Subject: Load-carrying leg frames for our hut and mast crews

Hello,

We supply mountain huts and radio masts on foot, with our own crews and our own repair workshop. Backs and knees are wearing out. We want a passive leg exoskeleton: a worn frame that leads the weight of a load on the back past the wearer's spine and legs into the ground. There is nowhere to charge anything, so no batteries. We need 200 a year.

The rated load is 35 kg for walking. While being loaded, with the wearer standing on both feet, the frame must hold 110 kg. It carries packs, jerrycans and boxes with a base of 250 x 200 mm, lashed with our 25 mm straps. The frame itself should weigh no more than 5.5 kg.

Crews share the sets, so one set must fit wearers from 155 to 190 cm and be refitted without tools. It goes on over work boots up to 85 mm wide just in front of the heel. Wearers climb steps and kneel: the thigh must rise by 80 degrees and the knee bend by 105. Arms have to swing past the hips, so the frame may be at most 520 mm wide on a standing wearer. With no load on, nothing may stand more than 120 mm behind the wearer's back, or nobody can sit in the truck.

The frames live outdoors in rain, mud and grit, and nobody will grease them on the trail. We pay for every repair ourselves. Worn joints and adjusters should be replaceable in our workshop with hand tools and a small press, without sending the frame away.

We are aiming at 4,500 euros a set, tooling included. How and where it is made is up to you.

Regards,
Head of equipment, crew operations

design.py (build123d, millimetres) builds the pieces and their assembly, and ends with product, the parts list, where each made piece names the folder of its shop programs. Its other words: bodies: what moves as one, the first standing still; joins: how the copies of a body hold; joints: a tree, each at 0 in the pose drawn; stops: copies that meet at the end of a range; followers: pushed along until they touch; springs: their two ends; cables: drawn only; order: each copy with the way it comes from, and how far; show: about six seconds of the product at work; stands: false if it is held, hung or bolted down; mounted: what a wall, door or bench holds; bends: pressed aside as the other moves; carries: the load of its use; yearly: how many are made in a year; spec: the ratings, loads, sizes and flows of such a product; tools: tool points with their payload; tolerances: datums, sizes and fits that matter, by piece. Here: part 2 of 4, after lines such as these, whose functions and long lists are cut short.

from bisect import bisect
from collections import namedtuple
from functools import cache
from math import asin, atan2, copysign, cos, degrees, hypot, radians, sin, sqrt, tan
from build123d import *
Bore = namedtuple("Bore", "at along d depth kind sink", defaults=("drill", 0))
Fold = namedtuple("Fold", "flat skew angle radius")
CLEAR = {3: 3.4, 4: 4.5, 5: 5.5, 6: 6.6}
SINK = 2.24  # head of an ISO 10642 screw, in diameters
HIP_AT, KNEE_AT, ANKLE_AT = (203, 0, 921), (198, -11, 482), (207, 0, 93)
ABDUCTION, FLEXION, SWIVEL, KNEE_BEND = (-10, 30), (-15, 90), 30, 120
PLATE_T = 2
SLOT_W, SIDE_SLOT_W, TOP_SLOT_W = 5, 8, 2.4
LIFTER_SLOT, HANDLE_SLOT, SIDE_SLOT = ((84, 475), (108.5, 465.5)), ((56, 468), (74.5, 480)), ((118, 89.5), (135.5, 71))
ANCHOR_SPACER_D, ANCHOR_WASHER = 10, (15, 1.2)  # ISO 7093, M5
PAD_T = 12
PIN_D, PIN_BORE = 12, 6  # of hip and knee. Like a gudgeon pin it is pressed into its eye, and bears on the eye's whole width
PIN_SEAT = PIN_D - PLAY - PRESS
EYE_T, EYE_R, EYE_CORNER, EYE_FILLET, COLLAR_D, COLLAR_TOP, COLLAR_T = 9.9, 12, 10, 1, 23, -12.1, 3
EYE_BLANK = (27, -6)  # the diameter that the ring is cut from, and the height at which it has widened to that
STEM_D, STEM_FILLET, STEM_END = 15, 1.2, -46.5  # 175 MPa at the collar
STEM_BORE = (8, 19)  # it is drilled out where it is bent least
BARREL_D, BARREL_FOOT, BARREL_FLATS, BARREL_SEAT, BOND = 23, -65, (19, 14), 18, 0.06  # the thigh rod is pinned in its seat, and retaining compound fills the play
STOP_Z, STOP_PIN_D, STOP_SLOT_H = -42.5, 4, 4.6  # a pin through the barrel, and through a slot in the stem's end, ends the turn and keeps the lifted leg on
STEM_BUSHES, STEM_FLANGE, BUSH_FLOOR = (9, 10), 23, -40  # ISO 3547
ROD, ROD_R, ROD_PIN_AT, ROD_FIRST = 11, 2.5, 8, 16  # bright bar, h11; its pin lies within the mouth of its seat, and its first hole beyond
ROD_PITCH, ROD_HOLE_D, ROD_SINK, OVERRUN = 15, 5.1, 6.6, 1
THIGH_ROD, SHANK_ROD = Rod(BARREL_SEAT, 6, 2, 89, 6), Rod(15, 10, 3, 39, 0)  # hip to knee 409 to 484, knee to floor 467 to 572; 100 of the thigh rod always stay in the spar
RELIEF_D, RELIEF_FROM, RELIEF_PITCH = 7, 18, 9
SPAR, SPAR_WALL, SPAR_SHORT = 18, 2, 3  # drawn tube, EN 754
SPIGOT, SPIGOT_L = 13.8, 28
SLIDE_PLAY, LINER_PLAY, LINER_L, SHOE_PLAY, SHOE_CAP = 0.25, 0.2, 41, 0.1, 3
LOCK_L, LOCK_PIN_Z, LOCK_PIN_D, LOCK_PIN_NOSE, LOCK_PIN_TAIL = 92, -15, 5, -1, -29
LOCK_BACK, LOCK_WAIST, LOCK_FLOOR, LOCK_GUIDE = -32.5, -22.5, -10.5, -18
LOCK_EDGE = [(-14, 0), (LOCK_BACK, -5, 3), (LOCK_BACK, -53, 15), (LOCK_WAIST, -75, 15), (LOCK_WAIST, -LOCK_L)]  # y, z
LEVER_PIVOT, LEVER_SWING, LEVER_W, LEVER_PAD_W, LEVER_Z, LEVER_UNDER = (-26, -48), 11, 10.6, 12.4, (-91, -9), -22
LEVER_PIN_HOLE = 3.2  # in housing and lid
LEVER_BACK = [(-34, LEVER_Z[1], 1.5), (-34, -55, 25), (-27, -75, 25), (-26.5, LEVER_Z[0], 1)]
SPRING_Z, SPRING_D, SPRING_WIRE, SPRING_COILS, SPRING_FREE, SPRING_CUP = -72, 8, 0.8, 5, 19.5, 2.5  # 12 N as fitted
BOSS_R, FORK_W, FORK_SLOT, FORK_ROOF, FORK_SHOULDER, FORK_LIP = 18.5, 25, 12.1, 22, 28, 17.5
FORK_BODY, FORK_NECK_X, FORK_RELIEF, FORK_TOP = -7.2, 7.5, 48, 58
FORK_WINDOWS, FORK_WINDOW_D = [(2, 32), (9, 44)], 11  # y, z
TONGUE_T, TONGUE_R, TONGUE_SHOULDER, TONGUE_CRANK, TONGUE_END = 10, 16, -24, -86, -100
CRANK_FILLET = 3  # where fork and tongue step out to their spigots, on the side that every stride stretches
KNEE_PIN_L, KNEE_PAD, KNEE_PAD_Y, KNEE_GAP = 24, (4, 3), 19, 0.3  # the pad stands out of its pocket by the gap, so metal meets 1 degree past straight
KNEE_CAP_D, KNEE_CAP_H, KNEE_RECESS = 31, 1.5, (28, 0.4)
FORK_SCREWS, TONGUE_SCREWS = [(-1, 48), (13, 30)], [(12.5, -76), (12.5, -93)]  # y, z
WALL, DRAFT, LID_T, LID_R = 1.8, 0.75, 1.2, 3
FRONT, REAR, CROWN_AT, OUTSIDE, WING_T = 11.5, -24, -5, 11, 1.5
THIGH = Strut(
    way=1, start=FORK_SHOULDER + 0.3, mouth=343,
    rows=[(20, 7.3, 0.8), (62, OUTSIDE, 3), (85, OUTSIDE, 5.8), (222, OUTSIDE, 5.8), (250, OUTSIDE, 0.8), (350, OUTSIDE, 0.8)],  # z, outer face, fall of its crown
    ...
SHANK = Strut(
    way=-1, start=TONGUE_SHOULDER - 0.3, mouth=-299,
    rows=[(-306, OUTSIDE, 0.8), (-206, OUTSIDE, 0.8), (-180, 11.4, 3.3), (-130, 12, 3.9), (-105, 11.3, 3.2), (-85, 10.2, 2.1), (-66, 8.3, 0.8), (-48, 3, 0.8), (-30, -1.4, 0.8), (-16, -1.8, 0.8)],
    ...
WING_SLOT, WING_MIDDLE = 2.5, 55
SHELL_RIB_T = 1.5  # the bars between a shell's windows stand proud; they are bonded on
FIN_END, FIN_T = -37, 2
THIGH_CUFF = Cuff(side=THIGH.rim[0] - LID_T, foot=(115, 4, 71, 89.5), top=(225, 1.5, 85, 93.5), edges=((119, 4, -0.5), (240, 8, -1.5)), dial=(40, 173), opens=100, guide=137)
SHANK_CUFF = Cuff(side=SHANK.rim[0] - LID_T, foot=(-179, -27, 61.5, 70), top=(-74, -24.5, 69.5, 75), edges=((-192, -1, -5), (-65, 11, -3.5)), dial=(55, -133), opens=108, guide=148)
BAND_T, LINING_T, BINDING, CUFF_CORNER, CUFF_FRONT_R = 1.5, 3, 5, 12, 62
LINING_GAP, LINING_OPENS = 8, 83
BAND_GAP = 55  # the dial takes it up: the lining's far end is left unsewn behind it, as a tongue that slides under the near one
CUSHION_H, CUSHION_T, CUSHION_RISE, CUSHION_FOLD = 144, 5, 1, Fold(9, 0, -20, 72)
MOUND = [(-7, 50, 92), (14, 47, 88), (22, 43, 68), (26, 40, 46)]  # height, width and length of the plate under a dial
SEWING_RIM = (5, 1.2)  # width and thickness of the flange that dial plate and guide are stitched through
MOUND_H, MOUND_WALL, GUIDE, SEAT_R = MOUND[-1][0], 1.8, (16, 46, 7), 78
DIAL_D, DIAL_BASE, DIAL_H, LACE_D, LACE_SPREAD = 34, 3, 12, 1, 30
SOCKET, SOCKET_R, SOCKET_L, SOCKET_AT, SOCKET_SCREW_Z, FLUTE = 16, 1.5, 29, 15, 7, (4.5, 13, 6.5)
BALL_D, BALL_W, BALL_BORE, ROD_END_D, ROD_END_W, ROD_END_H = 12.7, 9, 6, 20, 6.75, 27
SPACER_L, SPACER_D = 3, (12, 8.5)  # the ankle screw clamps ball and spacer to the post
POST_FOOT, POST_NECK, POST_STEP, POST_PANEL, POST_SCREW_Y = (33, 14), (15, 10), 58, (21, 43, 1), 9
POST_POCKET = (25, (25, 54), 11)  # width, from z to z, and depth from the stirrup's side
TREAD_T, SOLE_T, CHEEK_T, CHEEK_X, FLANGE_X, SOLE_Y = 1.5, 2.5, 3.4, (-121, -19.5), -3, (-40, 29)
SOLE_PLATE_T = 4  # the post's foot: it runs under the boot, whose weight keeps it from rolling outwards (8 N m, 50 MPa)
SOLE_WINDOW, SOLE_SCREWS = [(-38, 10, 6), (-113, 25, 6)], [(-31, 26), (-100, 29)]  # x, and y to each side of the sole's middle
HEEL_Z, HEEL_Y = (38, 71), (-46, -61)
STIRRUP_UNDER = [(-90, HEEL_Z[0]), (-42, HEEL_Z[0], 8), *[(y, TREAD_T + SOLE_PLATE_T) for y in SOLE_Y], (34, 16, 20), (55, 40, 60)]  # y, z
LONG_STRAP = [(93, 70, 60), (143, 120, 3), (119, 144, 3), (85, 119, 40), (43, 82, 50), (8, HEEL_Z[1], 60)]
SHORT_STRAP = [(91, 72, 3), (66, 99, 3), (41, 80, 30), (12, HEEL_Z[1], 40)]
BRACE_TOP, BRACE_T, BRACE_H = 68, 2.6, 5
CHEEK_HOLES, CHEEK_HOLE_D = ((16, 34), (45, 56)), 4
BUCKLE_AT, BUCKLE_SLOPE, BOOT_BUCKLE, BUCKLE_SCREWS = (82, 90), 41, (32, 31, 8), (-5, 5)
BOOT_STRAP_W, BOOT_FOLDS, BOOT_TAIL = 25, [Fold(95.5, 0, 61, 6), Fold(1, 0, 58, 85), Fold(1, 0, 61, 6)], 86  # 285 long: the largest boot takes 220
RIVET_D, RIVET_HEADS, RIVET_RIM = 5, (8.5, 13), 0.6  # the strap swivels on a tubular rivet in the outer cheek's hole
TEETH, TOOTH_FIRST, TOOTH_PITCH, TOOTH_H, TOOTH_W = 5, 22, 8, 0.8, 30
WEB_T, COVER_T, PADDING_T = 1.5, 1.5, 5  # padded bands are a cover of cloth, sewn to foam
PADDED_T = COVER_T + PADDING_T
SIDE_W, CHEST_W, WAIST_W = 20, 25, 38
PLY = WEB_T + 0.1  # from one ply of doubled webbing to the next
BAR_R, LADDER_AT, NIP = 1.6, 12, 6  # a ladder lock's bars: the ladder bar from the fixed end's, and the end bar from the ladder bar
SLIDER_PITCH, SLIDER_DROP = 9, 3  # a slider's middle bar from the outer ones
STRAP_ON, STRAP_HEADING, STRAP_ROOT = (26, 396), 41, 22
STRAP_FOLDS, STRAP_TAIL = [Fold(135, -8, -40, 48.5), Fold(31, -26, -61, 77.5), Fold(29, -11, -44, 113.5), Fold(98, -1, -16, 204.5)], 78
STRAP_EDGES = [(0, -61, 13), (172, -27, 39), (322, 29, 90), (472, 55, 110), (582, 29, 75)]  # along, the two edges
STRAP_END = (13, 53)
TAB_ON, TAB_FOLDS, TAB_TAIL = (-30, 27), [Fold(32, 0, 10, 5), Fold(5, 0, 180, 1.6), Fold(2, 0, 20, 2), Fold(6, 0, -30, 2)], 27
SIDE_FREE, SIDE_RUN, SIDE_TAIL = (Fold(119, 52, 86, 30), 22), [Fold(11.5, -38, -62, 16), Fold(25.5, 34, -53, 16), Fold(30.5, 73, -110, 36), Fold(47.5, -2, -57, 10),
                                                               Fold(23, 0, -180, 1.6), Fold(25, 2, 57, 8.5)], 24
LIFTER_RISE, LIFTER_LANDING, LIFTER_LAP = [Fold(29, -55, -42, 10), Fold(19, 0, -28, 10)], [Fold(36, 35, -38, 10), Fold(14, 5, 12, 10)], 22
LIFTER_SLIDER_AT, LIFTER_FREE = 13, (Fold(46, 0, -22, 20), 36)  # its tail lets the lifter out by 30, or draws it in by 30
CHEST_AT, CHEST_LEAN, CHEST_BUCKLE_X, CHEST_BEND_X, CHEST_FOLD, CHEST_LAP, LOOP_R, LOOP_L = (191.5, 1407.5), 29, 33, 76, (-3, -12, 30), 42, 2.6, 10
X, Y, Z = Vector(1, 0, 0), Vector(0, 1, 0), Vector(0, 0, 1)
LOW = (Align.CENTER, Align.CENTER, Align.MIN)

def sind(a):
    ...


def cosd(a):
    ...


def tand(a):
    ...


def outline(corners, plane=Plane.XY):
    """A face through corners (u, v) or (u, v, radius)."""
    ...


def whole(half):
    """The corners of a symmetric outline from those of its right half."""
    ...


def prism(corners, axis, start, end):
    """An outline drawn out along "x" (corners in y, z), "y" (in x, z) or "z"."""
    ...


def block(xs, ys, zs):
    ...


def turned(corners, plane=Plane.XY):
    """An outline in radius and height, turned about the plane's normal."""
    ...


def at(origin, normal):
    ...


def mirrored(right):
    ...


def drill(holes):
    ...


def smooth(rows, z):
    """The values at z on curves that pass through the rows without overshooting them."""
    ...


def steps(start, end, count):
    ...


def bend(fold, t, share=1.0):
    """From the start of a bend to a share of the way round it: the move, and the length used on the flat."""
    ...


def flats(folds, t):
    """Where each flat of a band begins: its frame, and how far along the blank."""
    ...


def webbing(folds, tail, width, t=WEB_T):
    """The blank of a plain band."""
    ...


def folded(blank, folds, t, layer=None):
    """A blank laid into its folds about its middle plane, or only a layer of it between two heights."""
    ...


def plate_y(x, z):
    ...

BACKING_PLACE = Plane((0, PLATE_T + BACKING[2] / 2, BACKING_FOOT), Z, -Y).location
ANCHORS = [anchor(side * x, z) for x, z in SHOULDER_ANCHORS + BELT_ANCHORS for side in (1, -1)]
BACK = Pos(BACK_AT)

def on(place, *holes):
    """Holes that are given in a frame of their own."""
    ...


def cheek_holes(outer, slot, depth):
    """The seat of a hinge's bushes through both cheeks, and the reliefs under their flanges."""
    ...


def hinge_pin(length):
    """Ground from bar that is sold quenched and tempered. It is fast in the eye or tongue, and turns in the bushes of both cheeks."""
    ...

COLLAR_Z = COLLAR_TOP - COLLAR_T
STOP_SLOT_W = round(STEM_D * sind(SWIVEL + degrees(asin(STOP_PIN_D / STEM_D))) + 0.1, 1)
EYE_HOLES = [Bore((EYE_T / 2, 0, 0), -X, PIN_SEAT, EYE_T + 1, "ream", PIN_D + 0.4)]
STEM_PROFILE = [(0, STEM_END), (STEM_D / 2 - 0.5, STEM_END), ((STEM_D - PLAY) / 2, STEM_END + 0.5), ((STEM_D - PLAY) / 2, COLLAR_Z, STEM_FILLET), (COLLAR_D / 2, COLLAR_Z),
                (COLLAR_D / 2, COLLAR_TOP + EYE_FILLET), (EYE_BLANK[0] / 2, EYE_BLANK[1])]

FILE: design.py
def make_hip_eye():
    """From bar that is sold quenched and tempered, yield 750 MPa. Its bore has 385, much of it steady from the pin's fit."""
    with BuildPart() as eye:
        add(turned([*STEM_PROFILE, (EYE_BLANK[0] / 2, EYE_R + 1), (0, EYE_R + 1)]))
        add(prism(whole([(COLLAR_D, STEM_END), (COLLAR_D, COLLAR_TOP), (EYE_T / 2, COLLAR_TOP, EYE_FILLET), (EYE_T / 2, EYE_R)]), "y", -COLLAR_D, COLLAR_D), mode=Mode.INTERSECT)
        add(prism(whole([(EYE_R, STEM_END), (EYE_R, EYE_R, EYE_CORNER)]), "x", -COLLAR_D, COLLAR_D), mode=Mode.INTERSECT)
        with BuildSketch(Plane.XZ):
            with Locations((0, STOP_Z)):
                SlotOverall(STOP_SLOT_W, STOP_SLOT_H)
        extrude(amount=STEM_D, both=True, mode=Mode.SUBTRACT)
        drill([*EYE_HOLES, Bore((0, 0, STEM_END), Z, *STEM_BORE)])
    return eye.part


BARREL_TOP = COLLAR_Z - 1
BARREL_OUTSIDE = [(BARREL_D / 2 - 0.3, BARREL_TOP), (BARREL_D / 2, BARREL_TOP - 0.3), (BARREL_D / 2, BARREL_FOOT + 0.5), (BARREL_D / 2 - 0.5, BARREL_FOOT)]
BARREL_INSIDE = [(STEM_D / 2 + 1.8, BARREL_TOP), (STEM_D / 2 + 1, BARREL_TOP - 0.8), (STEM_D / 2 + 1, BUSH_FLOOR), (STEM_D / 2 + 0.25, BUSH_FLOOR),
                 (STEM_D / 2 + 0.25, BARREL_FOOT + BARREL_SEAT), (0, BARREL_FOOT + BARREL_SEAT)]
BARREL_HOLES = [Bore((0, BARREL_D / 2, STOP_Z), -Y, STOP_PIN_D, BARREL_D + 1), Bore((0, BARREL_D / 2, BARREL_FOOT + ROD_PIN_AT), -Y, 3, BARREL_D + 1)]


def rod_section(play=0):
    with BuildSketch() as section:
        RectangleRounded(ROD + play, ROD + play, ROD_R)
    return section.sketch


def make_barrel():
    """From bar that is sold quenched and tempered, yield 750 MPa. The seat's corners have 220, and 470 if the bond were gone."""
    with BuildPart() as barrel:
        add(turned([*BARREL_OUTSIDE, (0, BARREL_FOOT), *BARREL_INSIDE[::-1]]))
        extrude(Pos(0, 0, BARREL_FOOT) * rod_section(BOND), amount=BARREL_SEAT, mode=Mode.SUBTRACT)
        for side in (-1, 1):
            add(block((side * BARREL_FLATS[0] / 2, side * BARREL_D), (-BARREL_D, BARREL_D), (BARREL_FOOT, BARREL_FOOT + BARREL_FLATS[1])), mode=Mode.SUBTRACT)
        drill(BARREL_HOLES)
    return barrel.part


# ==== Length locks

SPAR_BORE, SPRING_SEAT = SPAR - 2 * SPAR_WALL, -SPAR / 2


def rod_length(rod):
    return rod.seat + ROD_FIRST + (rod.holes - 1) * ROD_PITCH + rod.tail


def rod_holes(rod):
    end, through = -rod_length(rod), lambda z, d, *sink: Bore((0, -ROD / 2, z), Y, d, ROD + 1, "drill", *sink)
    return [*[through(-rod.seat - ROD_FIRST - k * ROD_PITCH, ROD_HOLE_D, ROD_SINK) for k in range(rod.holes)], through(ROD_PIN_AT - rod.seat, 3),
            *[through(end + RELIEF_FROM + k * RELIEF_PITCH, RELIEF_D) for k in range(rod.reliefs)], Bore((0, 0, end), Z, 4, 9, "tap")]


def sliding_rod(rod):
    with BuildPart() as bar:
        extrude(rod_section(), amount=-rod_length(rod))
        drill(rod_holes(rod))
    return bar.part


def make_thigh_rod():
    """Hardened and tempered to 46 HRC, yield 1,300 MPa: it is bent with 330 MPa at each step, and with 1,230 if the greatest load comes on one foot."""
    return sliding_rod(THIGH_ROD)


def make_rod():
    """In the shank, where it is bent with 100 MPa at most."""
    return sliding_rod(SHANK_ROD)


def rod_shoe(rod):
    length = rod.tail - LOCK_PIN_Z - LINER_L - OVERRUN  # it meets the liner just past the last hole
    with BuildPart() as shoe:
        with BuildSketch(Plane.XY.offset(-SHOE_CAP)):
            RectangleRounded(SPIGOT, SPIGOT, 1)
        extrude(amount=SHOE_CAP + length)
        chamfer(shoe.edges().group_by(Axis.Z)[0], 0.6)
        extrude(rod_section(SHOE_PLAY), amount=length, mode=Mode.SUBTRACT)
        drill([Bore((0, 0, -SHOE_CAP), Z, CLEAR[4], SHOE_CAP + 1, "flat", 4 * SINK)])
    return shoe.part


def make_thigh_shoe():
    return rod_shoe(THIGH_ROD)


def make_rod_shoe():
    return rod_shoe(SHANK_ROD)


def spar_length(strut):
    return abs(strut.mouth) - abs(FORK_TOP if strut is THIGH else TONGUE_END)


def spar_holes(strut):
    """For the lock pin, the spigot's pin, and the water that runs in along the rod."""
    foot = -spar_length(strut)
    return [Bore((0, -SPAR / 2, LOCK_PIN_Z), Y, ROD_HOLE_D, SPAR_WALL + 2), Bore((SPAR / 2, 0, foot + SPIGOT_L / 2), -X, 3, SPAR + 1),
            Bore((0, -SPAR / 2, foot + SPIGOT_L + 1.5), Y, 3, SPAR_WALL + 2)]


def spar(strut):
    with BuildPart() as tube:
        with BuildSketch(Plane.XY.offset(-SPAR_SHORT)):
            RectangleRounded(SPAR, SPAR, SPAR_WALL)
            Rectangle(SPAR_BORE, SPAR_BORE, mode=Mode.SUBTRACT)
        extrude(amount=SPAR_SHORT - spar_length(strut))
        drill(spar_holes(strut))
    return tube.part


def make_thigh_spar():
    """It is bent with 90 MPa at each step; at the longest setting its wall has 160 under the shoe."""
    return spar(THIGH)


def make_shank_spar():
    return spar(SHANK)


LEVER_END = Vector(0, *LEVER_PIVOT) + Vector(0, LEVER_UNDER - LEVER_PIVOT[0], LEVER_Z[0] - LEVER_PIVOT[1]).rotate(Axis.X, LEVER_SWING)


def make_lock_body():
    """Closes the spar's end, lines it for the rod, and carries the lever. The lever's pin holds it in housing and lid: with that driven out, lock and rod come out."""
    half, behind, guide_end = SPAR / 2, -SPAR / 2 - 0.05, LOCK_PIN_Z - 6
    with BuildPart() as body:
        add(prism([(half, 0), *LOCK_EDGE[:3], (LOCK_WAIST - 5, -64), (LOCK_FLOOR, -64), (LOCK_FLOOR, 4 - LOCK_L), (LEVER_END.Y, 4 - LOCK_L), (LEVER_END.Y, -LOCK_L), (behind, -LOCK_L),
                   (behind, -SPAR_SHORT), (half, -SPAR_SHORT)], "x", -half, half))
        fillet(body.edges().filter_by(Axis.Z).group_by(Axis.Y)[-1], SPAR_WALL)
        channel = [(-40, LEVER_Z[1] + 1), (LOCK_GUIDE, LEVER_Z[1] + 1), (LOCK_GUIDE, guide_end), (LOCK_FLOOR, guide_end), (LOCK_FLOOR, -70), (-40, -70)]
        add(prism(channel, "x", -LEVER_W / 2 - SLIDE_PLAY, LEVER_W / 2 + SLIDE_PLAY), mode=Mode.SUBTRACT)
        with Locations((0, LOCK_FLOOR, SPRING_Z)):  # the spring stands on the spar, in this cup
            Cylinder(SPRING_D / 2 + 1.8, SPRING_CUP, rotation=(90, 0, 0), align=LOW)
            Cylinder(SPRING_D / 2 + 0.3, 2 * SPRING_CUP, rotation=(90, 0, 0), mode=Mode.SUBTRACT)
        with BuildSketch(Plane.XY.offset(-SPAR_SHORT)):
            RectangleRounded(SPIGOT, SPIGOT, 1)
        extrude(amount=SPAR_SHORT - LINER_L)
        chamfer(body.faces().filter_by(Axis.Z).sort_by_distance((0, 0, -LINER_L))[0].edges(), 0.4)
        extrude(rod_section(LINER_PLAY), amount=-LINER_L, mode=Mode.SUBTRACT)
        drill([Bore((0, LOCK_GUIDE, LOCK_PIN_Z), Y, LOCK_PIN_D + SLIDE_PLAY, -LOCK_GUIDE, "flat"), Bore((half, *LEVER_PIVOT), -X, 3, SPAR + 1, "flat")])
    return body.part


def make_lever():
    """Pressing the pad draws the pin by 6.4, which is 1.9 more than it stands in the rod."""
    with BuildPart() as lever:
        under = [(LEVER_UNDER, LEVER_Z[0]), (LEVER_UNDER, -60, 30), (LOCK_GUIDE, -24), (LOCK_GUIDE, LEVER_Z[1])]
        add(prism([*LEVER_BACK, *under], "x", -LEVER_PAD_W / 2, LEVER_PAD_W / 2))
        plan = [(LEVER_W / 2, 0), (LEVER_W / 2, -66), (LEVER_PAD_W / 2, -73), (LEVER_PAD_W / 2, LEVER_Z[0] + 8), (LEVER_W / 2, LEVER_Z[0])]
        add(prism(whole(plan), "y", -40, 0), mode=Mode.INTERSECT)
        with Locations((0, LEVER_UNDER, SPRING_Z)):
            Cylinder(SPRING_D / 2 - SPRING_WIRE - 0.2, 3, rotation=(-90, 0, 0), align=LOW)
        add(block((-LOCK_PIN_D / 2 - 0.3, LOCK_PIN_D / 2 + 0.3), (LOCK_PIN_TAIL - 1.5, 0), (LOCK_PIN_Z - 5, 0)), mode=Mode.SUBTRACT)
        with BuildSketch(Plane.YZ):
            with Locations((LEVER_PIVOT[0], LOCK_PIN_Z + 0.4)):
                SlotCenterToCenter(1.2, 2.2, rotation=90)
            with Locations(LEVER_PIVOT):
                Circle(1.7)
        extrude(amount=LEVER_W, both=True, mode=Mode.SUBTRACT)
    return lever.part


LOCK_PIN_PROFILE = [(0, LOCK_PIN_NOSE), (LOCK_PIN_D / 2 - 0.6, LOCK_PIN_NOSE), (LOCK_PIN_D / 2, LOCK_PIN_NOSE - 0.6), (LOCK_PIN_D / 2, LOCK_PIN_TAIL + 0.3),
                    (LOCK_PIN_D / 2 - 0.3, LOCK_PIN_TAIL), (0, LOCK_PIN_TAIL)]
LOCK_PIN_HOLES = [Bore((LOCK_PIN_D / 2, 0, LEVER_PIVOT[0]), -X, 2, LOCK_PIN_D + 1, "ream")]  # the lock body's cheeks shut its cross pin in


def make_lock_pin():
    with BuildPart() as pin:
        add(turned(LOCK_PIN_PROFILE))
        drill(LOCK_PIN_HOLES)
    return pin.part


def make_lock_spring():
    with BuildPart() as spring:
        with BuildSketch():
            Circle(SPRING_D / 2)
            Circle(SPRING_D / 2 - SPRING_WIRE, mode=Mode.SUBTRACT)
        extrude(amount=SPRING_SEAT - LEVER_UNDER)
    return spring.part


# ==== Knees

KNEE = Pos(KNEE_AT)
THIGH_AT, SHANK_AT = Pos(HIP_AT[0], 0, KNEE_AT[2]), Pos(ANKLE_AT[0], 0, KNEE_AT[2])
THIGH_X, SHANK_X, ROD_Y = HIP_AT[0] - KNEE_AT[0], ANKLE_AT[0] - KNEE_AT[0], -KNEE_AT[1]  # the rods' axes from the knee's
KNEE_REAR, KNEE_FRONT = REAR + ROD_Y, FRONT + ROD_Y
SPIGOT_Y = (ROD_Y - SPIGOT / 2, ROD_Y + SPIGOT / 2)
TONGUE_REAR = FORK_ROOF * sind(KNEE_BEND) - KNEE_REAR * cosd(KNEE_BEND)  # this edge meets the fork's roof when the knee is fully bent
FORK_FACE = FORK_W / 2 - KNEE_RECESS[1]
FORK_HOLES = [*cheek_holes(FORK_FACE, FORK_SLOT, FORK_W),
              Bore((FORK_W / 2, ROD_Y, FORK_TOP + SPIGOT_L / 2), -X, 3, SPIGOT + 1), *[Bore((-FORK_W / 2, y, z), X, 3, 7, "tap", 3.4) for y, z in FORK_SCREWS]]
FORK_RELIEFS = [Bore((-FORK_W / 2, y, z), X, FORK_WINDOW_D, FORK_W / 2 + 2) for y, z in FORK_WINDOWS]
TONGUE_EDGE_HOLES = [Bore((0, KNEE_PAD_Y, 0), -Z, KNEE_PAD[0] + 0.2, KNEE_PAD[1] - KNEE_GAP, "flat")]
TONGUE_HOLES = [Bore((-TONGUE_T / 2, 0, 0), X, PIN_SEAT, TONGUE_T + 1, "ream", PIN_D + 0.4),
                Bore((SHANK_X + SPIGOT / 2, ROD_Y, TONGUE_END - SPIGOT_L / 2), -X, 3, SPIGOT + 1), *[Bore((-TONGUE_T / 2, y, z), X, 3, TONGUE_T + 1.5, "tap", 3.4) for y, z in TONGUE_SCREWS]]


def boss_side(above):
    """The knee's boss seen from the side, with the corners that continue it upwards, from rear to front."""
    with BuildSketch() as side:
        Circle(BOSS_R)
        add(outline([(KNEE_REAR, 0), *above, (KNEE_FRONT, (KNEE_FRONT * cosd(40) - BOSS_R) / sind(40), 8), (BOSS_R * cosd(40), -BOSS_R * sind(40))]))
        fillet(side.vertices().sort_by_distance((KNEE_REAR, -KNEE_REAR, 0))[0], 6)
    return side.sketch


@cache
def make_right_knee_fork():
    end = FORK_TOP + SPIGOT_L
    above = [(KNEE_REAR, FORK_SHOULDER), (FORK_BODY, FORK_SHOULDER, 3.5), (FORK_BODY, FORK_TOP - 4, 2), (SPIGOT_Y[0], FORK_TOP - 4, 3.5), (SPIGOT_Y[0], end, 1.5),
             (SPIGOT_Y[1], end, 1.5), (SPIGOT_Y[1], FORK_SHOULDER, 3.5), (KNEE_FRONT, FORK_SHOULDER)]
    with BuildPart() as relief:
        add(prism([(-30, FORK_SHOULDER), (30, FORK_SHOULDER), (30, FORK_RELIEF), (SPIGOT_Y[0], FORK_RELIEF, 1), (SPIGOT_Y[0], end), (-30, end)], "x", FORK_NECK_X, FORK_W))
        fillet(relief.faces().sort_by(Axis.X)[0].edges(), CRANK_FILLET)
    with BuildPart() as fork:
        extrude(Plane.YZ * boss_side(above), amount=FORK_W / 2, both=True)
        for side in (-1, 1):
            add(block((side * FORK_W, THIGH_X + side * SPIGOT / 2), (-30, 30), (FORK_TOP, end)), mode=Mode.SUBTRACT)
        add(relief.part, mode=Mode.SUBTRACT)
        add(prism(whole([(FORK_SLOT / 2, -30), (FORK_SLOT / 2, FORK_LIP, 4.2)]), "z", -30, FORK_ROOF), mode=Mode.SUBTRACT)
        add(block((-FORK_SLOT / 2, FORK_SLOT / 2), (0, 30), (-30, KNEE_GAP)), mode=Mode.SUBTRACT)  # the lip above it stops the straight knee
        with Locations(at((FORK_FACE, 0, 0), X)):
            Cylinder(KNEE_RECESS[0] / 2, 2, align=LOW, mode=Mode.SUBTRACT)
        drill(FORK_HOLES + FORK_RELIEFS)
    return fork.part


def make_left_knee_fork():
    return mirrored(make_right_knee_fork())


@cache
def make_right_knee_tongue():
    end, nose = TONGUE_END - SPIGOT_L, KNEE_FRONT - 0.5
    with BuildPart() as tongue:
        with BuildSketch(Plane.YZ) as side:
            Circle(TONGUE_R)
            add(outline([(-TONGUE_REAR, 0), (-TONGUE_REAR, TONGUE_SHOULDER), (FORK_BODY, TONGUE_SHOULDER, 3.5), (FORK_BODY, TONGUE_CRANK + 2, 6), (SPIGOT_Y[0], TONGUE_END + 3, 6), (SPIGOT_Y[0], end, 1.5),
                         (SPIGOT_Y[1], end, 1.5), (SPIGOT_Y[1], TONGUE_SHOULDER, 3.5), (nose, TONGUE_SHOULDER), (nose, 0)]))
            fillet(side.vertices().sort_by_distance((-TONGUE_REAR, -10, 0))[0], 4)
            add(outline([(TONGUE_R - 2.5, 0, 3.5), (30, 0), (30, 20), (TONGUE_R - 2.5, 20)]), mode=Mode.SUBTRACT)
        extrude(Pos(-TONGUE_T / 2, 0, 0) * side.sketch, amount=SHANK_X + SPIGOT / 2 + TONGUE_T / 2, dir=X)
        add(prism([(TONGUE_T / 2, TONGUE_CRANK, CRANK_FILLET), (30, TONGUE_CRANK), (30, 30), (TONGUE_T / 2, 30)], "y", -30, 30), mode=Mode.SUBTRACT)
        add(block((-30, SHANK_X - SPIGOT / 2), (-30, 30), (end, TONGUE_END)), mode=Mode.SUBTRACT)
        drill(TONGUE_HOLES + TONGUE_EDGE_HOLES)
    return tongue.part


def make_left_knee_tongue():
    return mirrored(make_right_knee_tongue())


def make_knee_pin():
    return hinge_pin(KNEE_PIN_L)


def make_knee_stop():
    with BuildPart() as pad:
        Cylinder(KNEE_PAD[0] / 2, KNEE_PAD[1], align=LOW)
    return pad.part


KNEE_CAP_PROFILE = [(0, -KNEE_RECESS[1]), (KNEE_RECESS[0] / 2 - 0.1, -KNEE_RECESS[1]), (KNEE_RECESS[0] / 2 - 0.1, 0), (KNEE_CAP_D / 2, 0), (KNEE_CAP_D / 2, KNEE_CAP_H - 0.5),
                    (KNEE_CAP_D / 2 - 0.5, KNEE_CAP_H), (KNEE_CAP_D / 2 - 1.7, KNEE_CAP_H), (KNEE_CAP_D / 2 - 2.3, KNEE_CAP_H - 0.6), (0, KNEE_CAP_H - 0.6)]


def make_knee_cap():
    with BuildPart() as cap:
        add(turned(KNEE_CAP_PROFILE))
    return cap.part


# ==== Strut housings: a tub that opens to the leg, with a fin for the cuff's shell, and a lid

def lock_z(strut, z):
    """A height on the lock as the strut sees it."""
    return strut.mouth + strut.way * z


def rim_line(strut, lift=0):
    """The lid's inner face in x, z, or a face that lies lift nearer to the leg."""
    depth, low, high = strut.rim
    shift = strut.way * lift * tan(atan2(-SPAR / 2 - depth, abs(high - low)) / 2)
    return [(depth - lift, -strut.way * 60), (depth - lift, low + shift, LID_R + LID_T - lift), (-SPAR / 2 - lift, high + shift, LID_R + lift), (-SPAR / 2 - lift, strut.mouth + strut.way * 60)]


def beyond_rim(strut):
    line = rim_line(strut)
    return prism([*line, (-200, line[-1][1]), (-200, line[0][1])], "y", -200, 200)


def strut_loft(strut, wall, start, end):
    """The housing's outside, or the room in it."""
    rear_rows = sorted([(lock_z(strut, z), y) for z, y in ((-400, REAR), (-LOCK_L, REAR), (-78, REAR), (-50, LOCK_BACK - 1), (0, LOCK_BACK - 1), (20, LOCK_BACK - 1))])
    sections = []
    for z in steps(start, end, round(abs(end - start) / 7)):
        (outer, crown), (rear,) = smooth(strut.rows, z), smooth(rear_rows, z)
        outer, rear, front, inner = outer - wall, rear + wall, FRONT - wall, -22 - wall
        lean = (outer - inner) * tand(DRAFT)
        with BuildSketch(Plane.XY.offset(z)) as section:
            with BuildLine():
                Polyline((outer, CROWN_AT), (outer, front - lean / 2), (inner, front + lean / 2), (inner, rear + (-lean if wall else lean) / 1.5), (outer - crown, rear))
                TangentArc((outer, CROWN_AT), (outer - crown, rear), tangent=(0, -1))
            make_face()
            fillet(section.vertices().sort_by_distance((outer, front, 0))[0], 3.5 - wall)
            fillet(section.vertices().sort_by_distance((outer - crown, rear, 0))[0], 1)
        sections.append(section.sketch.wire())
    return Solid.make_loft(sections)


@cache
def strut_skin(name):
    strut = STRUTS[name]
    edge = [(y, lock_z(strut, z), *r) for y, z, *r in LOCK_EDGE[:-1]]
    side = [(30, lock_z(strut, 2)), (LOCK_EDGE[0][0], lock_z(strut, 2)), *edge, (LOCK_WAIST, lock_z(strut, 1 - LOCK_L)), (-40, lock_z(strut, 1 - LOCK_L)), (-40, 0), (30, 0)]
    ends = [(20, strut.start + strut.way * 40 * tand(DRAFT)), (-20, strut.start), (-20, strut.mouth + strut.way * 0.1), (20, strut.mouth - strut.way * 40 * tand(DRAFT))]
    with BuildPart() as skin:
        add(strut_loft(strut, 0, strut.start - strut.way * 3, strut.mouth + strut.way * 3))
        add(prism(side, "x", -30, 30), mode=Mode.INTERSECT)
        add(prism(ends, "y", -60, 60), mode=Mode.INTERSECT)
    return skin.part


@cache
def strut_room(name):
    """The inside, with ribs behind the spar. Round the lock it is open to the rear."""
    strut = STRUTS[name]
    lock = [(-30, -45), (SPAR / 2 + 0.1, -45), (SPAR / 2 + 0.1, SPAR / 2 + 0.5, 1.2), (-30, SPAR / 2 + 0.5 + 39 * tand(DRAFT))]
    with BuildPart() as room:
        add(strut_loft(strut, WALL - 0.1, strut.start - strut.way * 1.5, lock_z(strut, -LOCK_L + 0.5)))
        for z in strut.ribs:
            add(prism([(15, z - 0.8), (15, z + 0.8), (-30, z + 0.4), (-30, z - 0.4)], "y", -30, -SPAR / 2 - 0.6) & prism([(15, -SPAR / 2 - 0.6), (-8, -SPAR / 2 - 0.9), (-10, -30), (15, -30)], "z", z - 2, z + 2), mode=Mode.SUBTRACT)
        taper = [(-30, lock_z(strut, -LOCK_L - 0.6)), (20, lock_z(strut, -LOCK_L + 0.1)), (20, lock_z(strut, 5)), (-30, lock_z(strut, 5))]
        add(prism(lock, "z", -400, 400) & prism(taper, "y", -60, 60))
    return room.part


def wing_axis(strut):
    """The axis of the cuff's shell, which leans back along its own root."""
    reach = sqrt(strut.wing_r ** 2 - (strut.wing_y - REAR) ** 2)
    lean = Vector(REAR - strut.wing_y, -reach, 0) * (tand(strut.wing_lean) / strut.wing_r) + Z
    return Plane((strut.wing_root - reach, strut.wing_y, strut.wing_z), Y.cross(lean), lean)


def wing_round(strut, inset):
    return wing_axis(strut).location * Rot(0, 0, 90) * Pos(0, 0, -120) * Solid.make_cylinder(strut.wing_r - inset, 240)


def strut_fin(name):
    """The shell is bonded to it."""
    strut = STRUTS[name]
    with BuildPart() as fin:
        add(wing_round(strut, WING_T + 0.1))
        add(wing_round(strut, WING_T + 0.1 + FIN_T), mode=Mode.SUBTRACT)
        add(prism(list(zip((REAR + 1, FIN_END, FIN_END, REAR + 1), strut.fin)), "x", -50, 50), mode=Mode.INTERSECT)
    return fin.part


def shell_pattern(strut, rib):
    """The outline and holes of the shell, or of its rib, on the plane that touches the shell in its middle."""
    flat = lambda turn, z, *radius: (strut.wing_r * tand(WING_MIDDLE - turn), z - strut.wing_z, *radius)
    turns, low, high = strut.slots
    with BuildSketch() as pattern:
        add(outline([flat(*corner) for corner in (strut.brace if rib else strut.edge)]))
        for window in strut.windows:
            add(outline([flat(*corner) for corner in window]), mode=Mode.SUBTRACT)
        with Locations([flat(turn, (low + high) / 2) for turn in turns]):
            SlotCenterToCenter(high - low, WING_SLOT, rotation=90, mode=Mode.SUBTRACT)
    return pattern.face()


@cache
def cuff_shell(name, rib=False):
    """It gives: the dial draws it round the leg, and near the knee's full bend the shells of thigh and shank press each other aside."""
    strut = STRUTS[name]
    facing = wing_axis(strut).location * Rot(0, 0, -WING_MIDDLE) * Plane.YZ.location
    narrowed = lambda wire, k: facing * Pos(0, 0, k * strut.wing_r) * wire.transform_geometry(Matrix([[k, 0, 0, 0], [0, 1, 0, 0], [0, 0, 1, 0]]))
    square_to_it = lambda wire: Solid.make_loft([narrowed(wire, 0.65), narrowed(wire, 1.05)], ruled=True)
    pattern = shell_pattern(strut, rib)
    with BuildPart() as shell:
        add(wing_round(strut, -SHELL_RIB_T if rib else 0))
        add(wing_round(strut, 0 if rib else WING_T), mode=Mode.SUBTRACT)
        add(square_to_it(pattern.outer_wire()), mode=Mode.INTERSECT)
        for wire in pattern.inner_wires():
            add(square_to_it(wire), mode=Mode.SUBTRACT)
    return shell.part


def make_right_thigh_shell():
    return cuff_shell("thigh")


def make_left_thigh_shell():
    return mirrored(cuff_shell("thigh"))

def make_right_shank_shell():
    return cuff_shell("shank")


def make_left_shank_shell():
    return mirrored(cuff_shell("shank"))


def make_right_thigh_rib():
    return cuff_shell("thigh", True)


def make_left_thigh_rib():
    return mirrored(cuff_shell("thigh", True))


def make_right_shank_rib():
    return cuff_shell("shank", True)


def make_left_shank_rib():
    return mirrored(cuff_shell("shank", True))


STRUTS = {"thigh": THIGH, "shank": SHANK}


@cache
def housing(name):
    with BuildPart() as tub:
        add(strut_skin(name))
        add(beyond_rim(STRUTS[name]), mode=Mode.SUBTRACT)
        add(strut_fin(name))
        add(strut_room(name), mode=Mode.SUBTRACT)
        drill([Bore((SPAR / 2, LEVER_PIVOT[0], lock_z(STRUTS[name], LEVER_PIVOT[1])), X, LEVER_PIN_HOLE, 2 * WALL, "flat")])
    return tub.part


def make_right_thigh_housing():
    return housing("thigh")


def make_left_thigh_housing():
    return mirrored(housing("thigh"))


def make_right_shank_housing():
    return housing("shank")


def make_left_shank_housing():
    return mirrored(housing("shank"))


@cache
def lid(name):
    strut = STRUTS[name]
    edge = [(y + ROD_Y, lock_z(strut, z), *r) for y, z, *r in [*LOCK_EDGE[:-1], (LOCK_WAIST, 3 - LOCK_L, 2), (REAR, -LOCK_L, 2)]]
    above = [*edge[::-1], (KNEE_FRONT, strut.mouth, 1), *[(y + ROD_Y, z, r) for y, z, r in strut.ear]]
    with BuildPart() as sheet:
        with BuildSketch(Plane.YZ.shift_origin((0, -ROD_Y, 0))):
            if strut is THIGH:
                add(boss_side(above))
                Circle(PIN_D / 2 + 1, mode=Mode.SUBTRACT)
            else:
                add(outline([(KNEE_REAR, strut.start, 1), *above, (KNEE_FRONT, strut.start, 1)]))
            with Locations(FORK_SCREWS if strut is THIGH else TONGUE_SCREWS):
                Circle(CLEAR[3] / 2, mode=Mode.SUBTRACT)
            with Locations((LEVER_PIVOT[0] + ROD_Y, lock_z(strut, LEVER_PIVOT[1]))):
                Circle(LEVER_PIN_HOLE / 2, mode=Mode.SUBTRACT)
        extrude(amount=-30)
        add(prism(rim_line(strut) + rim_line(strut, LID_T)[::-1], "y", -60, 60), mode=Mode.INTERSECT)
    return sheet.part


def make_right_thigh_lid():
    return lid("thigh")


def make_left_thigh_lid():
    return mirrored(lid("thigh"))


def make_right_shank_lid():
    return lid("shank")


def make_left_shank_lid():
    return mirrored(lid("shank"))


# ==== Cuffs

def cuff_ring(cuff, z):
    """Centre and half axes of the band's outside at a height."""
    share = (z - cuff.foot[0]) / (cuff.top[0] - cuff.foot[0])
    y, a, b = (low + (high - low) * share for low, high in zip(cuff.foot[1:], cuff.top[1:]))
    return cuff.side - a, y, a, b


def cuff_point(cuff, heading, z, lift=0):
    """A frame on the band, with z outwards and y up; heading 0 is at the strut, 90 in front."""
    def point(turn, height):
        x, y, a, b = cuff_ring(cuff, height)
        return Vector(x + a * cosd(turn), y + b * sind(turn), height)
    along, up = point(heading + 1, z) - point(heading - 1, z), point(heading, z + 1) - point(heading, z)
    return Plane(point(heading, z), along, along.cross(up)).location * Pos(0, 0, lift)


def cuff_cone(cuff, inset):
    with BuildPart() as cone:
        for z in (cuff.foot[0] - 30 - inset, cuff.top[0] + 30 + inset):
            x, y, a, b = cuff_ring(cuff, z)
            with BuildSketch(Plane((x, y, z))):
                Ellipse(b - inset, a - inset, rotation=90)
        loft(ruled=True)
    return cone.part


def cuff_opening(cuff, lining):
    """A frame in the middle of the band's or the lining's opening, with y along it."""
    low, high = (Plane(cuff_point(cuff, LINING_OPENS if lining else cuff.opens, z)) for z in (cuff.foot[0], cuff.top[0]))
    along = (high.origin - low.origin).cross(low.z_dir + high.z_dir)
    return Plane((low.origin + high.origin) / 2, along, along.cross(high.origin - low.origin))


@cache
def cuff_layer(name, lining):
    """The band, or the lining that stands round its edges. Both open in front."""
    cuff = CUFFS[name]
    inset, t, margin = (BAND_T, LINING_T, 0) if lining else (0, BAND_T, BINDING)
    edges = [Plane((cuff.side, 0, z + way * margin), z_dir=Vector(-tand(sx), -tand(sy), 1) * way) for (z, sx, sy), way in zip(cuff.edges, (1, -1))]
    front = cuff_opening(cuff, lining)
    low, high = (front.to_local_coords(edge.intersect(Axis(front.origin, front.y_dir))).Y for edge in edges)
    gap, corner = (LINING_GAP if lining else BAND_GAP) / 2, CUFF_CORNER - margin
    opening = whole([(gap + 26, low - 12), (gap, low - 1.5, corner), (gap, high + 1.5, corner), (gap + 26, high + 12)])
    with BuildPart() as layer:
        add(cuff_cone(cuff, inset))
        add(cuff_cone(cuff, inset + t), mode=Mode.SUBTRACT)
        for edge in edges:
            split(bisect_by=edge)
        wedge = [outline([(x * (1 + z / CUFF_FRONT_R), *rest) for x, *rest in opening], front.offset(z)).wire() for z in (-30, 10)]
        add(Solid.make_loft(wedge, ruled=True), mode=Mode.SUBTRACT)
    return layer.part


CUFFS = {"thigh": THIGH_CUFF, "shank": SHANK_CUFF}


def make_right_thigh_band():
    return cuff_layer("thigh", False)


def make_left_thigh_band():
    return mirrored(cuff_layer("thigh", False))


def make_right_thigh_lining():
    return cuff_layer("thigh", True)


def make_left_thigh_lining():
    return mirrored(cuff_layer("thigh", True))


def make_right_shank_band():
    return cuff_layer("shank", False)


def make_left_shank_band():
    return mirrored(cuff_layer("shank", False))


def make_right_shank_lining():
    return cuff_layer("shank", True)


def make_left_shank_lining():
    return mirrored(cuff_layer("shank", True))


def cushion_blank():
    width = flats([CUSHION_FOLD], CUSHION_T)[-1][1] + CUSHION_FOLD.flat
    return outline([(x, side * CUSHION_H / 2, CUSHION_FOLD.flat - 1) for x, side in ((0, -1), (width, -1), (width, 1), (0, 1))])


def make_cushion():
    return folded(cushion_blank(), [CUSHION_FOLD], CUSHION_T)


def cushion_place(cuff):
    z = (cuff.edges[0][0] + cuff.edges[1][0]) / 2 + CUSHION_RISE
    x, y, a, _ = cuff_ring(cuff, z)
    middle = Pos(CUSHION_FOLD.flat, 0, 0) * bend(CUSHION_FOLD, CUSHION_T, 0.5)[0]
    return Plane((x + a - BAND_T - LINING_T - CUSHION_T / 2 + 0.2, y, z), Y, X).location * middle.inverse()


def cuff_seat(lift=0):
    """The band, as the pieces that are sewn to it meet it."""
    return Solid.make_cylinder(SEAT_R + lift, 200, Plane((0, -100, -SEAT_R), X, Y))


def sewing_rim(width, length, radius):
    wide, thick = SEWING_RIM
    with BuildPart() as rim:
        with BuildSketch():
            RectangleRounded(width + 2 * wide, length + 2 * wide, radius + wide)
        extrude(amount=10, both=True)
        add(cuff_seat(thick), mode=Mode.INTERSECT)
    return rim.part


def mound(wall):
    with BuildPart() as body:
        for z, width, length in MOUND:
            with BuildSketch(Plane.XY.offset(z - wall * (z > 0))):
                RectangleRounded(width - 2 * wall, length - 2 * wall, 18 - wall)
        loft(ruled=True)
    return body.part


def dial_room():
    """The hollow under a dial, its seat, and the notches that the lace leaves by."""
    with BuildPart() as room:
        add([mound(MOUND_WALL), cuff_seat()])
        Cylinder(DIAL_D / 2 - 4.9, MOUND_H, align=LOW)
        for y in (-LACE_SPREAD / 2, LACE_SPREAD / 2):
            add(prism([(y - 2.5, -10), (y + 2.5, -10), (y + 2, 2, 1.5), (y - 2, 2, 1.5)], "x", 0, MOUND[0][1] / 2 + SEWING_RIM[0] + 2))
    return room.part


def make_dial_plate():
    with BuildPart() as plate:
        add([mound(0), sewing_rim(*MOUND[0][1:], 18)])
        add(dial_room(), mode=Mode.SUBTRACT)
    return plate.part


def make_lace_guide():
    with BuildPart() as guide:
        with BuildSketch(Plane.XY.offset(-2)):
            RectangleRounded(*GUIDE[:2], 6)
        extrude(amount=GUIDE[2] + 2, taper=15)
        fillet(guide.edges().group_by(Axis.Z)[-1], 1)
        add(sewing_rim(*GUIDE[:2], 6))
        add(cuff_seat(), mode=Mode.SUBTRACT)
        with Locations([(0, side * LACE_SPREAD / 2, GUIDE[2] / 2 - 0.5) for side in (-1, 1)]):
            Cylinder(1.5 * LACE_D, 2 * GUIDE[0], rotation=(0, 90, 0), mode=Mode.SUBTRACT)
        for side in (-1, 1):  # the slack lace lifts out here, and the cuff opens
            add(block((-GUIDE[0], GUIDE[0]), (side * LACE_SPREAD / 2, side * GUIDE[1]), (GUIDE[2] / 2 - 1.9, GUIDE[2] / 2 - 0.4)), mode=Mode.SUBTRACT)
    return guide.part


# ==== Ankles and stirrups

ANKLE, FLOOR = Pos(ANKLE_AT), Pos(ANKLE_AT[0], ANKLE_AT[1], 0)
SOCKET_TOP, SOLE_UNDER = SOCKET_AT + SOCKET_L, TREAD_T + SOLE_PLATE_T
SOLE_TOP = SOLE_UNDER + SOLE_T
SOCKET_HOLES = [Bore((0, 0, SOCKET_AT), Z, 6, SOCKET_L - SHANK_ROD.seat + 2, "tap", 6.4), Bore((0, -SOCKET / 2, SOCKET_AT + SOCKET_SCREW_Z), Y, 3, SOCKET / 2 - 1.5, "tap"),
                Bore((0, -SOCKET / 2, SOCKET_TOP - ROD_PIN_AT), Y, 3, SOCKET + 1)]


def make_ankle_socket():
    with BuildPart() as socket:
        with BuildSketch(Plane.XY.offset(SOCKET_AT)):
            RectangleRounded(SOCKET, SOCKET, SOCKET_R)
        extrude(amount=SOCKET_L)
        extrude(Pos(0, 0, SOCKET_TOP) * rod_section(0.1), amount=-SHANK_ROD.seat, mode=Mode.SUBTRACT)
        with Locations([(side * (SOCKET / 2 + FLUTE[0] / 2 - 1), y, SOCKET_AT) for side in (-1, 1) for y in (-FLUTE[2] / 2, FLUTE[2] / 2)]):
            Cylinder(FLUTE[0] / 2, FLUTE[1], align=LOW, mode=Mode.SUBTRACT)
        drill([SOCKET_HOLES[0]._replace(kind="flat"), SOCKET_HOLES[1]._replace(kind="flat"), SOCKET_HOLES[2]])
    return socket.part


POST_FACE = -BALL_W / 2 - SPACER_L
POST = FLOOR * Rot(0, 0, -90)  # its y points outwards
POST_MIDDLE = CHEEK_X[1] + POST_FOOT[1] / 2
POST_HOLES = [Bore((0, POST_FACE, ANKLE_AT[2]), -Y, BALL_BORE, POST_NECK[1] + 2.5, "tap"), *[Bore((side * POST_SCREW_Y, POST_MIDDLE, SOLE_UNDER), Z, 5, 13.5, "tap", 5.4) for side in (-1, 1)]]
SPACER_PROFILE = [(BALL_BORE / 2 + 0.05, 0), (SPACER_D[0] / 2, 0), (SPACER_D[0] / 2, SPACER_L / 2), (SPACER_D[1] / 2, SPACER_L), (BALL_BORE / 2 + 0.05, SPACER_L)]


def make_ankle_spacer():
    with BuildPart() as spacer:
        add(turned(SPACER_PROFILE))
    return spacer.part


def make_ankle_post():
    outer = CHEEK_X[1] + POST_FOOT[1]
    with BuildPart() as post:
        with BuildSketch(Plane.XZ.offset(-outer)):
            add(outline(whole([(POST_FOOT[0] / 2, SOLE_UNDER, 1), (POST_FOOT[0] / 2, POST_STEP, 3), (POST_NECK[0] / 2, POST_STEP + 4, 5.5), (POST_NECK[0] / 2, ANKLE_AT[2])])))
            with Locations((0, ANKLE_AT[2])):
                Circle(POST_NECK[0] / 2)
        extrude(amount=POST_FOOT[1])
        for ys in ((POST_FACE, 0), (-30, POST_FACE - POST_NECK[1])):
            add(block((-30, 30), ys, (POST_STEP + 4, 120)), mode=Mode.SUBTRACT)
        with BuildSketch(Plane.XZ.offset(-outer)):
            with Locations((0, (SOLE_UNDER + POST_STEP) / 2)):
                RectangleRounded(*POST_PANEL[:2], 2)
        extrude(amount=-POST_PANEL[2])
        width, zs, depth = POST_POCKET
        add(prism(whole([(width / 2, z, 5.5) for z in zs]), "y", CHEEK_X[1], CHEEK_X[1] + depth), mode=Mode.SUBTRACT)
        drill(POST_HOLES)
    return post.part


FLANGE = [(CHEEK_X[1] + BRACE_H, SOLE_Y[0] + 0.7, 2), (FLANGE_X, -POST_FOOT[0] / 2 - 2, 3), (FLANGE_X, POST_FOOT[0] / 2 + 2, 3), (CHEEK_X[1] + BRACE_H, SOLE_Y[1] - 0.7, 2)]
STIRRUP_MIDDLE = sum(CHEEK_X) / 2
BUCKLE_PLACE = Plane((CHEEK_X[0], *BUCKLE_AT), (0, cosd(BUCKLE_SLOPE), sind(BUCKLE_SLOPE)), -X).location
SOLE_MIDDLE = sum(SOLE_Y) / 2
SOLE_EDGE = [(CHEEK_X[0], SOLE_Y[0] + 0.7, 2), *FLANGE, (CHEEK_X[0], SOLE_Y[1] - 0.7, 2)]
SOLE_HOLES = [Bore((x, SOLE_MIDDLE + side * y, SOLE_TOP), -Z, CLEAR[3], SOLE_T + 1, "drill", 3 * SINK) for x, y in SOLE_SCREWS for side in (-1, 1)]
SOLE_PLATE_HOLES = [*[Bore((POST_MIDDLE, side * POST_SCREW_Y, TREAD_T), Z, CLEAR[5], SOLE_PLATE_T + 1, "drill", 5 * SINK) for side in (-1, 1)],
                    *[Bore((*hole.at[:2], TREAD_T), Z, 3, SOLE_PLATE_T + 1.5, "tap") for hole in SOLE_HOLES]]
STRAP_THICK = CHEEK_T - (BUCKLE_AT[1] - SOLE_TOP) * tand(DRAFT)
STIRRUP_HOLES = on(BUCKLE_PLACE, *[Bore((x, 0, -STRAP_THICK), Z, CLEAR[3], CHEEK_T, "drill", 3 * SINK) for x in BUCKLE_SCREWS])


def stirrup_plan(inset, z):
    """Seen from above: the two cheeks, and the heel band that joins them."""
    left, right, corner = CHEEK_X[0] + inset, CHEEK_X[1] - inset, HEEL_Y[0] + inset * 0.6
    with BuildSketch(Plane.XY.offset(z)) as plan:
        with BuildLine():
            Polyline((right, corner), (right, 200), (left, 200), (left, corner))
            ThreePointArc((left, corner), (STIRRUP_MIDDLE, HEEL_Y[1] + inset), (right, corner))
        make_face()
    return plan.sketch


def stirrup_inside():
    with BuildPart() as room:
        extrude(stirrup_plan(CHEEK_T, SOLE_TOP), amount=180, dir=Z, taper=-DRAFT)
    return room.part


def stirrup_moulding():
    """The stirrup as it leaves the mould."""
    with BuildPart() as stirrup:
        extrude(stirrup_plan(0, SOLE_UNDER), amount=150, dir=Z)
        add(stirrup_inside(), mode=Mode.SUBTRACT)
        sides = [prism([*STIRRUP_UNDER, *strap, (-90, HEEL_Z[1])], "x", *xs) for strap, xs in ((LONG_STRAP, (-130, STIRRUP_MIDDLE)), (SHORT_STRAP, (STIRRUP_MIDDLE, 0)))]
        add(sides[0] + sides[1], mode=Mode.INTERSECT)
        for side, foot in ((-1, SOLE_Y[0] + 1.5), (1, SOLE_Y[1] - 1.5)):  # braces on both sides of the post
            head = side * (POST_FOOT[0] / 2 + 0.5)
            brace = [(head, BRACE_TOP), (head + side * BRACE_T, BRACE_TOP), (foot, SOLE_UNDER - 1), (foot - side * BRACE_T, SOLE_UNDER - 1)]
            extrude(outline(brace, Plane.YZ.offset(CHEEK_X[1] - 0.5)), amount=BRACE_H, taper=DRAFT)
        split(bisect_by=Plane.XY.offset(SOLE_UNDER))
        for k in range(TEETH):  # ribs that keep the taut boot strap from creeping
            x = TOOTH_FIRST + k * TOOTH_PITCH
            add(BUCKLE_PLACE * prism([(x, -0.5), (x + 0.2, TOOTH_H), (x + 1.2, TOOTH_H), (x + 6, -0.5)], "y", -TOOTH_W / 2, TOOTH_W / 2))
        drill([Bore((CHEEK_X[0], *CHEEK_HOLES[0]), X, CHEEK_HOLE_D, CHEEK_T + 1), Bore((CHEEK_X[1], *CHEEK_HOLES[1]), -X, RIVET_D + 0.2, CHEEK_T + 1)])
    return stirrup.part


@cache
def make_right_stirrup():
    with BuildPart() as stirrup:
        add(stirrup_moulding())
        drill(STIRRUP_HOLES + SOLE_HOLES)
    return stirrup.part


def make_left_stirrup():
    return mirrored(make_right_stirrup())


def boot_blank():
    half = BOOT_STRAP_W / 2
    with BuildSketch() as blank:
        add(webbing(BOOT_FOLDS, BOOT_TAIL, BOOT_STRAP_W))
        fillet(blank.vertices(), half - 2.5)
        with Locations((half, 0)):
            Circle(RIVET_D / 2 + 0.1, mode=Mode.SUBTRACT)
    return blank.sketch


def make_boot_strap():
    """Stowed, it lies round the inside of the heel band. In use it is swung forward on its rivet, over the instep and into the buckle."""
    return folded(boot_blank(), BOOT_FOLDS, WEB_T)


RIVET = FLOOR * at((CHEEK_X[1], *CHEEK_HOLES[1]), X)
RIVET_GRIP = CHEEK_T - (CHEEK_HOLES[1][1] - SOLE_TOP) * tand(DRAFT) + WEB_T
BOOT_STRAP = FLOOR * Plane((CHEEK_X[1] - RIVET_GRIP + WEB_T / 2, *CHEEK_HOLES[1]), -Y, -X).location * Pos(-BOOT_STRAP_W / 2, 0, 0)


def sole_plate_blank():
    with BuildSketch() as blank:
        add(outline(SOLE_EDGE))
        add(outline([(x, SOLE_MIDDLE + side * y, r) for side in (1, -1) for x, y, r in SOLE_WINDOW[::side]]), mode=Mode.SUBTRACT)
    return blank.sketch


@cache
def make_right_sole_plate():
    with BuildPart() as plate:
        extrude(Pos(0, 0, TREAD_T) * sole_plate_blank(), amount=SOLE_PLATE_T)
        drill(SOLE_PLATE_HOLES)
    return plate.part


def make_left_sole_plate():
    return mirrored(make_right_sole_plate())


def make_tread():
    with BuildPart() as tread:
        with BuildSketch():
            add(outline(SOLE_EDGE))
            with Locations([hole.at[:2] for hole in SOLE_PLATE_HOLES[:2]]):  # the post's screws pass
                Circle(5 * SINK / 2 + 0.4, mode=Mode.SUBTRACT)
        extrude(amount=TREAD_T)
    return tread.part


# ==== Harness

def on_plate(x, z, depth, heading):
    """A frame in front of the plate's rear face: x along the heading from upright, z to the rear."""
    rear = Vector(plate_y(x + 0.5, z) - plate_y(x - 0.5, z), -1, plate_y(x, z + 0.5) - plate_y(x, z - 0.5)).normalized()
    way = Vector(sind(heading), 0, cosd(heading))
    return BACK * Plane(Vector(x, plate_y(x, z), z) - rear * depth, way - rear * way.dot(rear), rear).location


def over_slot(ends, beyond):
    """The middle of the bar above a slot, which a webbing hooks round."""
    (x0, z0), (x1, z1) = ends
    heading, reach = -degrees(atan2(z1 - z0, x1 - x0)), TOP_SLOT_W / 2 + beyond
    return on_plate((x0 + x1) / 2 + reach * sind(heading), (z0 + z1) / 2 + reach * cosd(heading), PLATE_T / 2, heading)


def between_bars(run, rise, radii):
    """The length and the slope of webbing that crosses from over one bar to under the next; radii are those of both bends together."""
    span, across_it = hypot(run, rise), radii + WEB_T
    return sqrt(span ** 2 - across_it ** 2), degrees(asin(across_it / span) - atan2(rise, run))


def laced(flat, radius=BAR_R, run=NIP):
    """From a tail, under a lock's end bar and round its ladder bar. The loaded strand comes back under the tail, and nips it against the end bar."""
    ramp, slope = between_bars(run, PLY + BAR_R - radius, radius + BAR_R)
    return [Fold(flat, 0, -slope, BAR_R), Fold(ramp, 0, 180 + slope, radius)]


def woven(at, fold):
    """The lower of two plies on its way to a fold: under a slider's outer bars, and over the middle one."""
    ramp, slope = between_bars(SLIDER_PITCH, SLIDER_DROP, 2 * BAR_R + PLY)
    return [Fold(at - SLIDER_PITCH, 0, slope, BAR_R + PLY), Fold(ramp, 0, -2 * slope, BAR_R), Fold(ramp, 0, slope, BAR_R + PLY), fold._replace(flat=fold.flat - at - SLIDER_PITCH)]


def back_along(tail, strand):
    """From a tail, back over the folds of the strand that it lies on."""
    lengths = [tail, *[fold.flat for fold in strand[:0:-1]]]
    return [Fold(flat, -fold.skew, -fold.angle, fold.radius - copysign(PLY, fold.angle)) for flat, fold in zip(lengths, strand[::-1])]


def doubled(tail, strand, radius=BAR_R, run=NIP):
    """A laced tail that lies on the folds of a strand, and runs on beyond them."""
    return back_along(tail, strand) + laced(strand[0].flat - run, radius, run)


def lifter_return():
    """From the lifter's free tail through the slider, down behind the plate and round its bar; and how far this ply lies beside the loaded one."""
    (turn, crest), (droop, tail) = LIFTER_RISE, LIFTER_FREE
    slant = Plane(flats(LIFTER_RISE, WEB_T)[1][0])
    shift = Vector((PLY - 2 * HOOK * slant.z_dir.Z) / slant.z_dir.X, 0, 2 * HOOK)  # the plies part for the plate, and close again past the turn
    return [*back_along(tail, [crest, *woven(LIFTER_SLIDER_AT, droop)]), Fold(crest.flat - shift.dot(slant.x_dir), -turn.skew, -turn.angle, turn.radius),
            Fold(turn.flat + shift.X, 0, 180, BAR_R)], shift.dot(slant.y_dir)


def laid(place, folds, k):
    """Where a webbing stands whose flat k begins at a place."""
    return place * flats(folds, WEB_T)[k][0].inverse()


COVER, PADDING = (PADDED_T / 2 - COVER_T, PADDED_T / 2), (-PADDED_T / 2, PADDING_T - PADDED_T / 2)
STRAP = on_plate(*STRAP_ON, PLATE_T + PAD_T + PADDED_T / 2, STRAP_HEADING) * Pos(-STRAP_ROOT, 0, 0)
STRAP_L = flats(STRAP_FOLDS, PADDED_T)[-1][1] + STRAP_TAIL
TAB = STRAP * flats(STRAP_FOLDS, PADDED_T)[-1][0] * Pos(STRAP_TAIL + TAB_ON[0], TAB_ON[1], (PADDED_T + WEB_T) / 2)
HOOK = BAR_R + WEB_T / 2
LADDER_LOCK = TAB * flats(TAB_FOLDS, WEB_T)[1][0] * Pos(TAB_FOLDS[1].flat, 0, HOOK)
SIDE_FOLDS = [SIDE_FREE[0], *laced(SIDE_FREE[1]), *SIDE_RUN]
SIDE_STRAP = laid(LADDER_LOCK * Pos(LADDER_AT, 0, -HOOK), SIDE_FOLDS, 3)
# A lifter is sewn to its shoulder strap, goes round a bar of the plate and comes back: its slider grips both plies, and the tail points forward.
LIFTER_RETURN, LIFTER_STAGGER = lifter_return()
LIFTER_FOLDS = [*LIFTER_RETURN, *LIFTER_RISE, *woven(LIFTER_SLIDER_AT, LIFTER_LANDING[0]), LIFTER_LANDING[1]]
LIFTER_ROOT = over_slot(LIFTER_SLOT, 1.2) * Pos(0, 0, (PLATE_T + WEB_T) / 2 - 2 * HOOK)
LIFTER = laid(LIFTER_ROOT, LIFTER_FOLDS, len(LIFTER_RETURN))
SLIDER = LIFTER_ROOT * flats(LIFTER_RISE, WEB_T)[-1][0] * Pos(LIFTER_SLIDER_AT, LIFTER_STAGGER / 2, PLY + HOOK)


def anchor_holes(place, anchors, layer):
    """In a blank that lies at place: the cover has holes for the screws, and the padding for their washers."""
    spots = [tuple((place.inverse() * BACK * BACKING_PLACE * a).position)[:2] for a in anchors]
    with BuildSketch() as holes:
        with Locations(spots):
            Circle(CLEAR[5] / 2 if layer == COVER else ANCHOR_WASHER[0] / 2 + 0.5)
    return holes.sketch


def shoulder_blank(layer):
    with BuildSketch() as blank:
        with BuildLine():
            sides = [Spline(*[(row[0], row[k]) for row in STRAP_EDGES], (STRAP_L - 17, STRAP_END[k - 1])) for k in (1, 2)]
            Line(sides[0] @ 0, sides[1] @ 0)
            ThreePointArc(sides[0] @ 1, (STRAP_L, sum(STRAP_END) / 2), sides[1] @ 1)
        make_face()
        add(anchor_holes(STRAP, ANCHORS[:-2:2], layer), mode=Mode.SUBTRACT)
    return blank.sketch


def make_right_shoulder_strap():
    return folded(shoulder_blank(COVER), STRAP_FOLDS, PADDED_T, COVER)


def make_left_shoulder_strap():
    return mirrored(make_right_shoulder_strap())


def make_right_shoulder_pad():
    return folded(shoulder_blank(PADDING), STRAP_FOLDS, PADDED_T, PADDING)


def make_left_shoulder_pad():
    return mirrored(make_right_shoulder_pad())


def make_right_strap_tab():
    return folded(webbing(TAB_FOLDS, TAB_TAIL, SIDE_W), TAB_FOLDS, WEB_T)


def make_left_strap_tab():
    return mirrored(make_right_strap_tab())


def make_right_side_strap():
    return folded(webbing(SIDE_FOLDS, SIDE_TAIL, SIDE_W), SIDE_FOLDS, WEB_T)


def make_left_side_strap():
    return mirrored(make_right_side_strap())


def make_right_lifter():
    return folded(webbing(LIFTER_FOLDS, LIFTER_LAP, CHEST_W), LIFTER_FOLDS, WEB_T)


def make_left_lifter():
    return mirrored(make_right_lifter())


def ladder_bar(buckle):
    """How far behind the socket's mouth it lies in the plug."""
    return buckle.length - buckle.socket - BAR_R - NIP - 0.4


STRAND_Z = -LOOP_R - WEB_T / 2  # the loaded strand under the middle of a buckle
CHEST = Pos(0, *CHEST_AT) * Rot(CHEST_LEAN - 90, 0, 0)
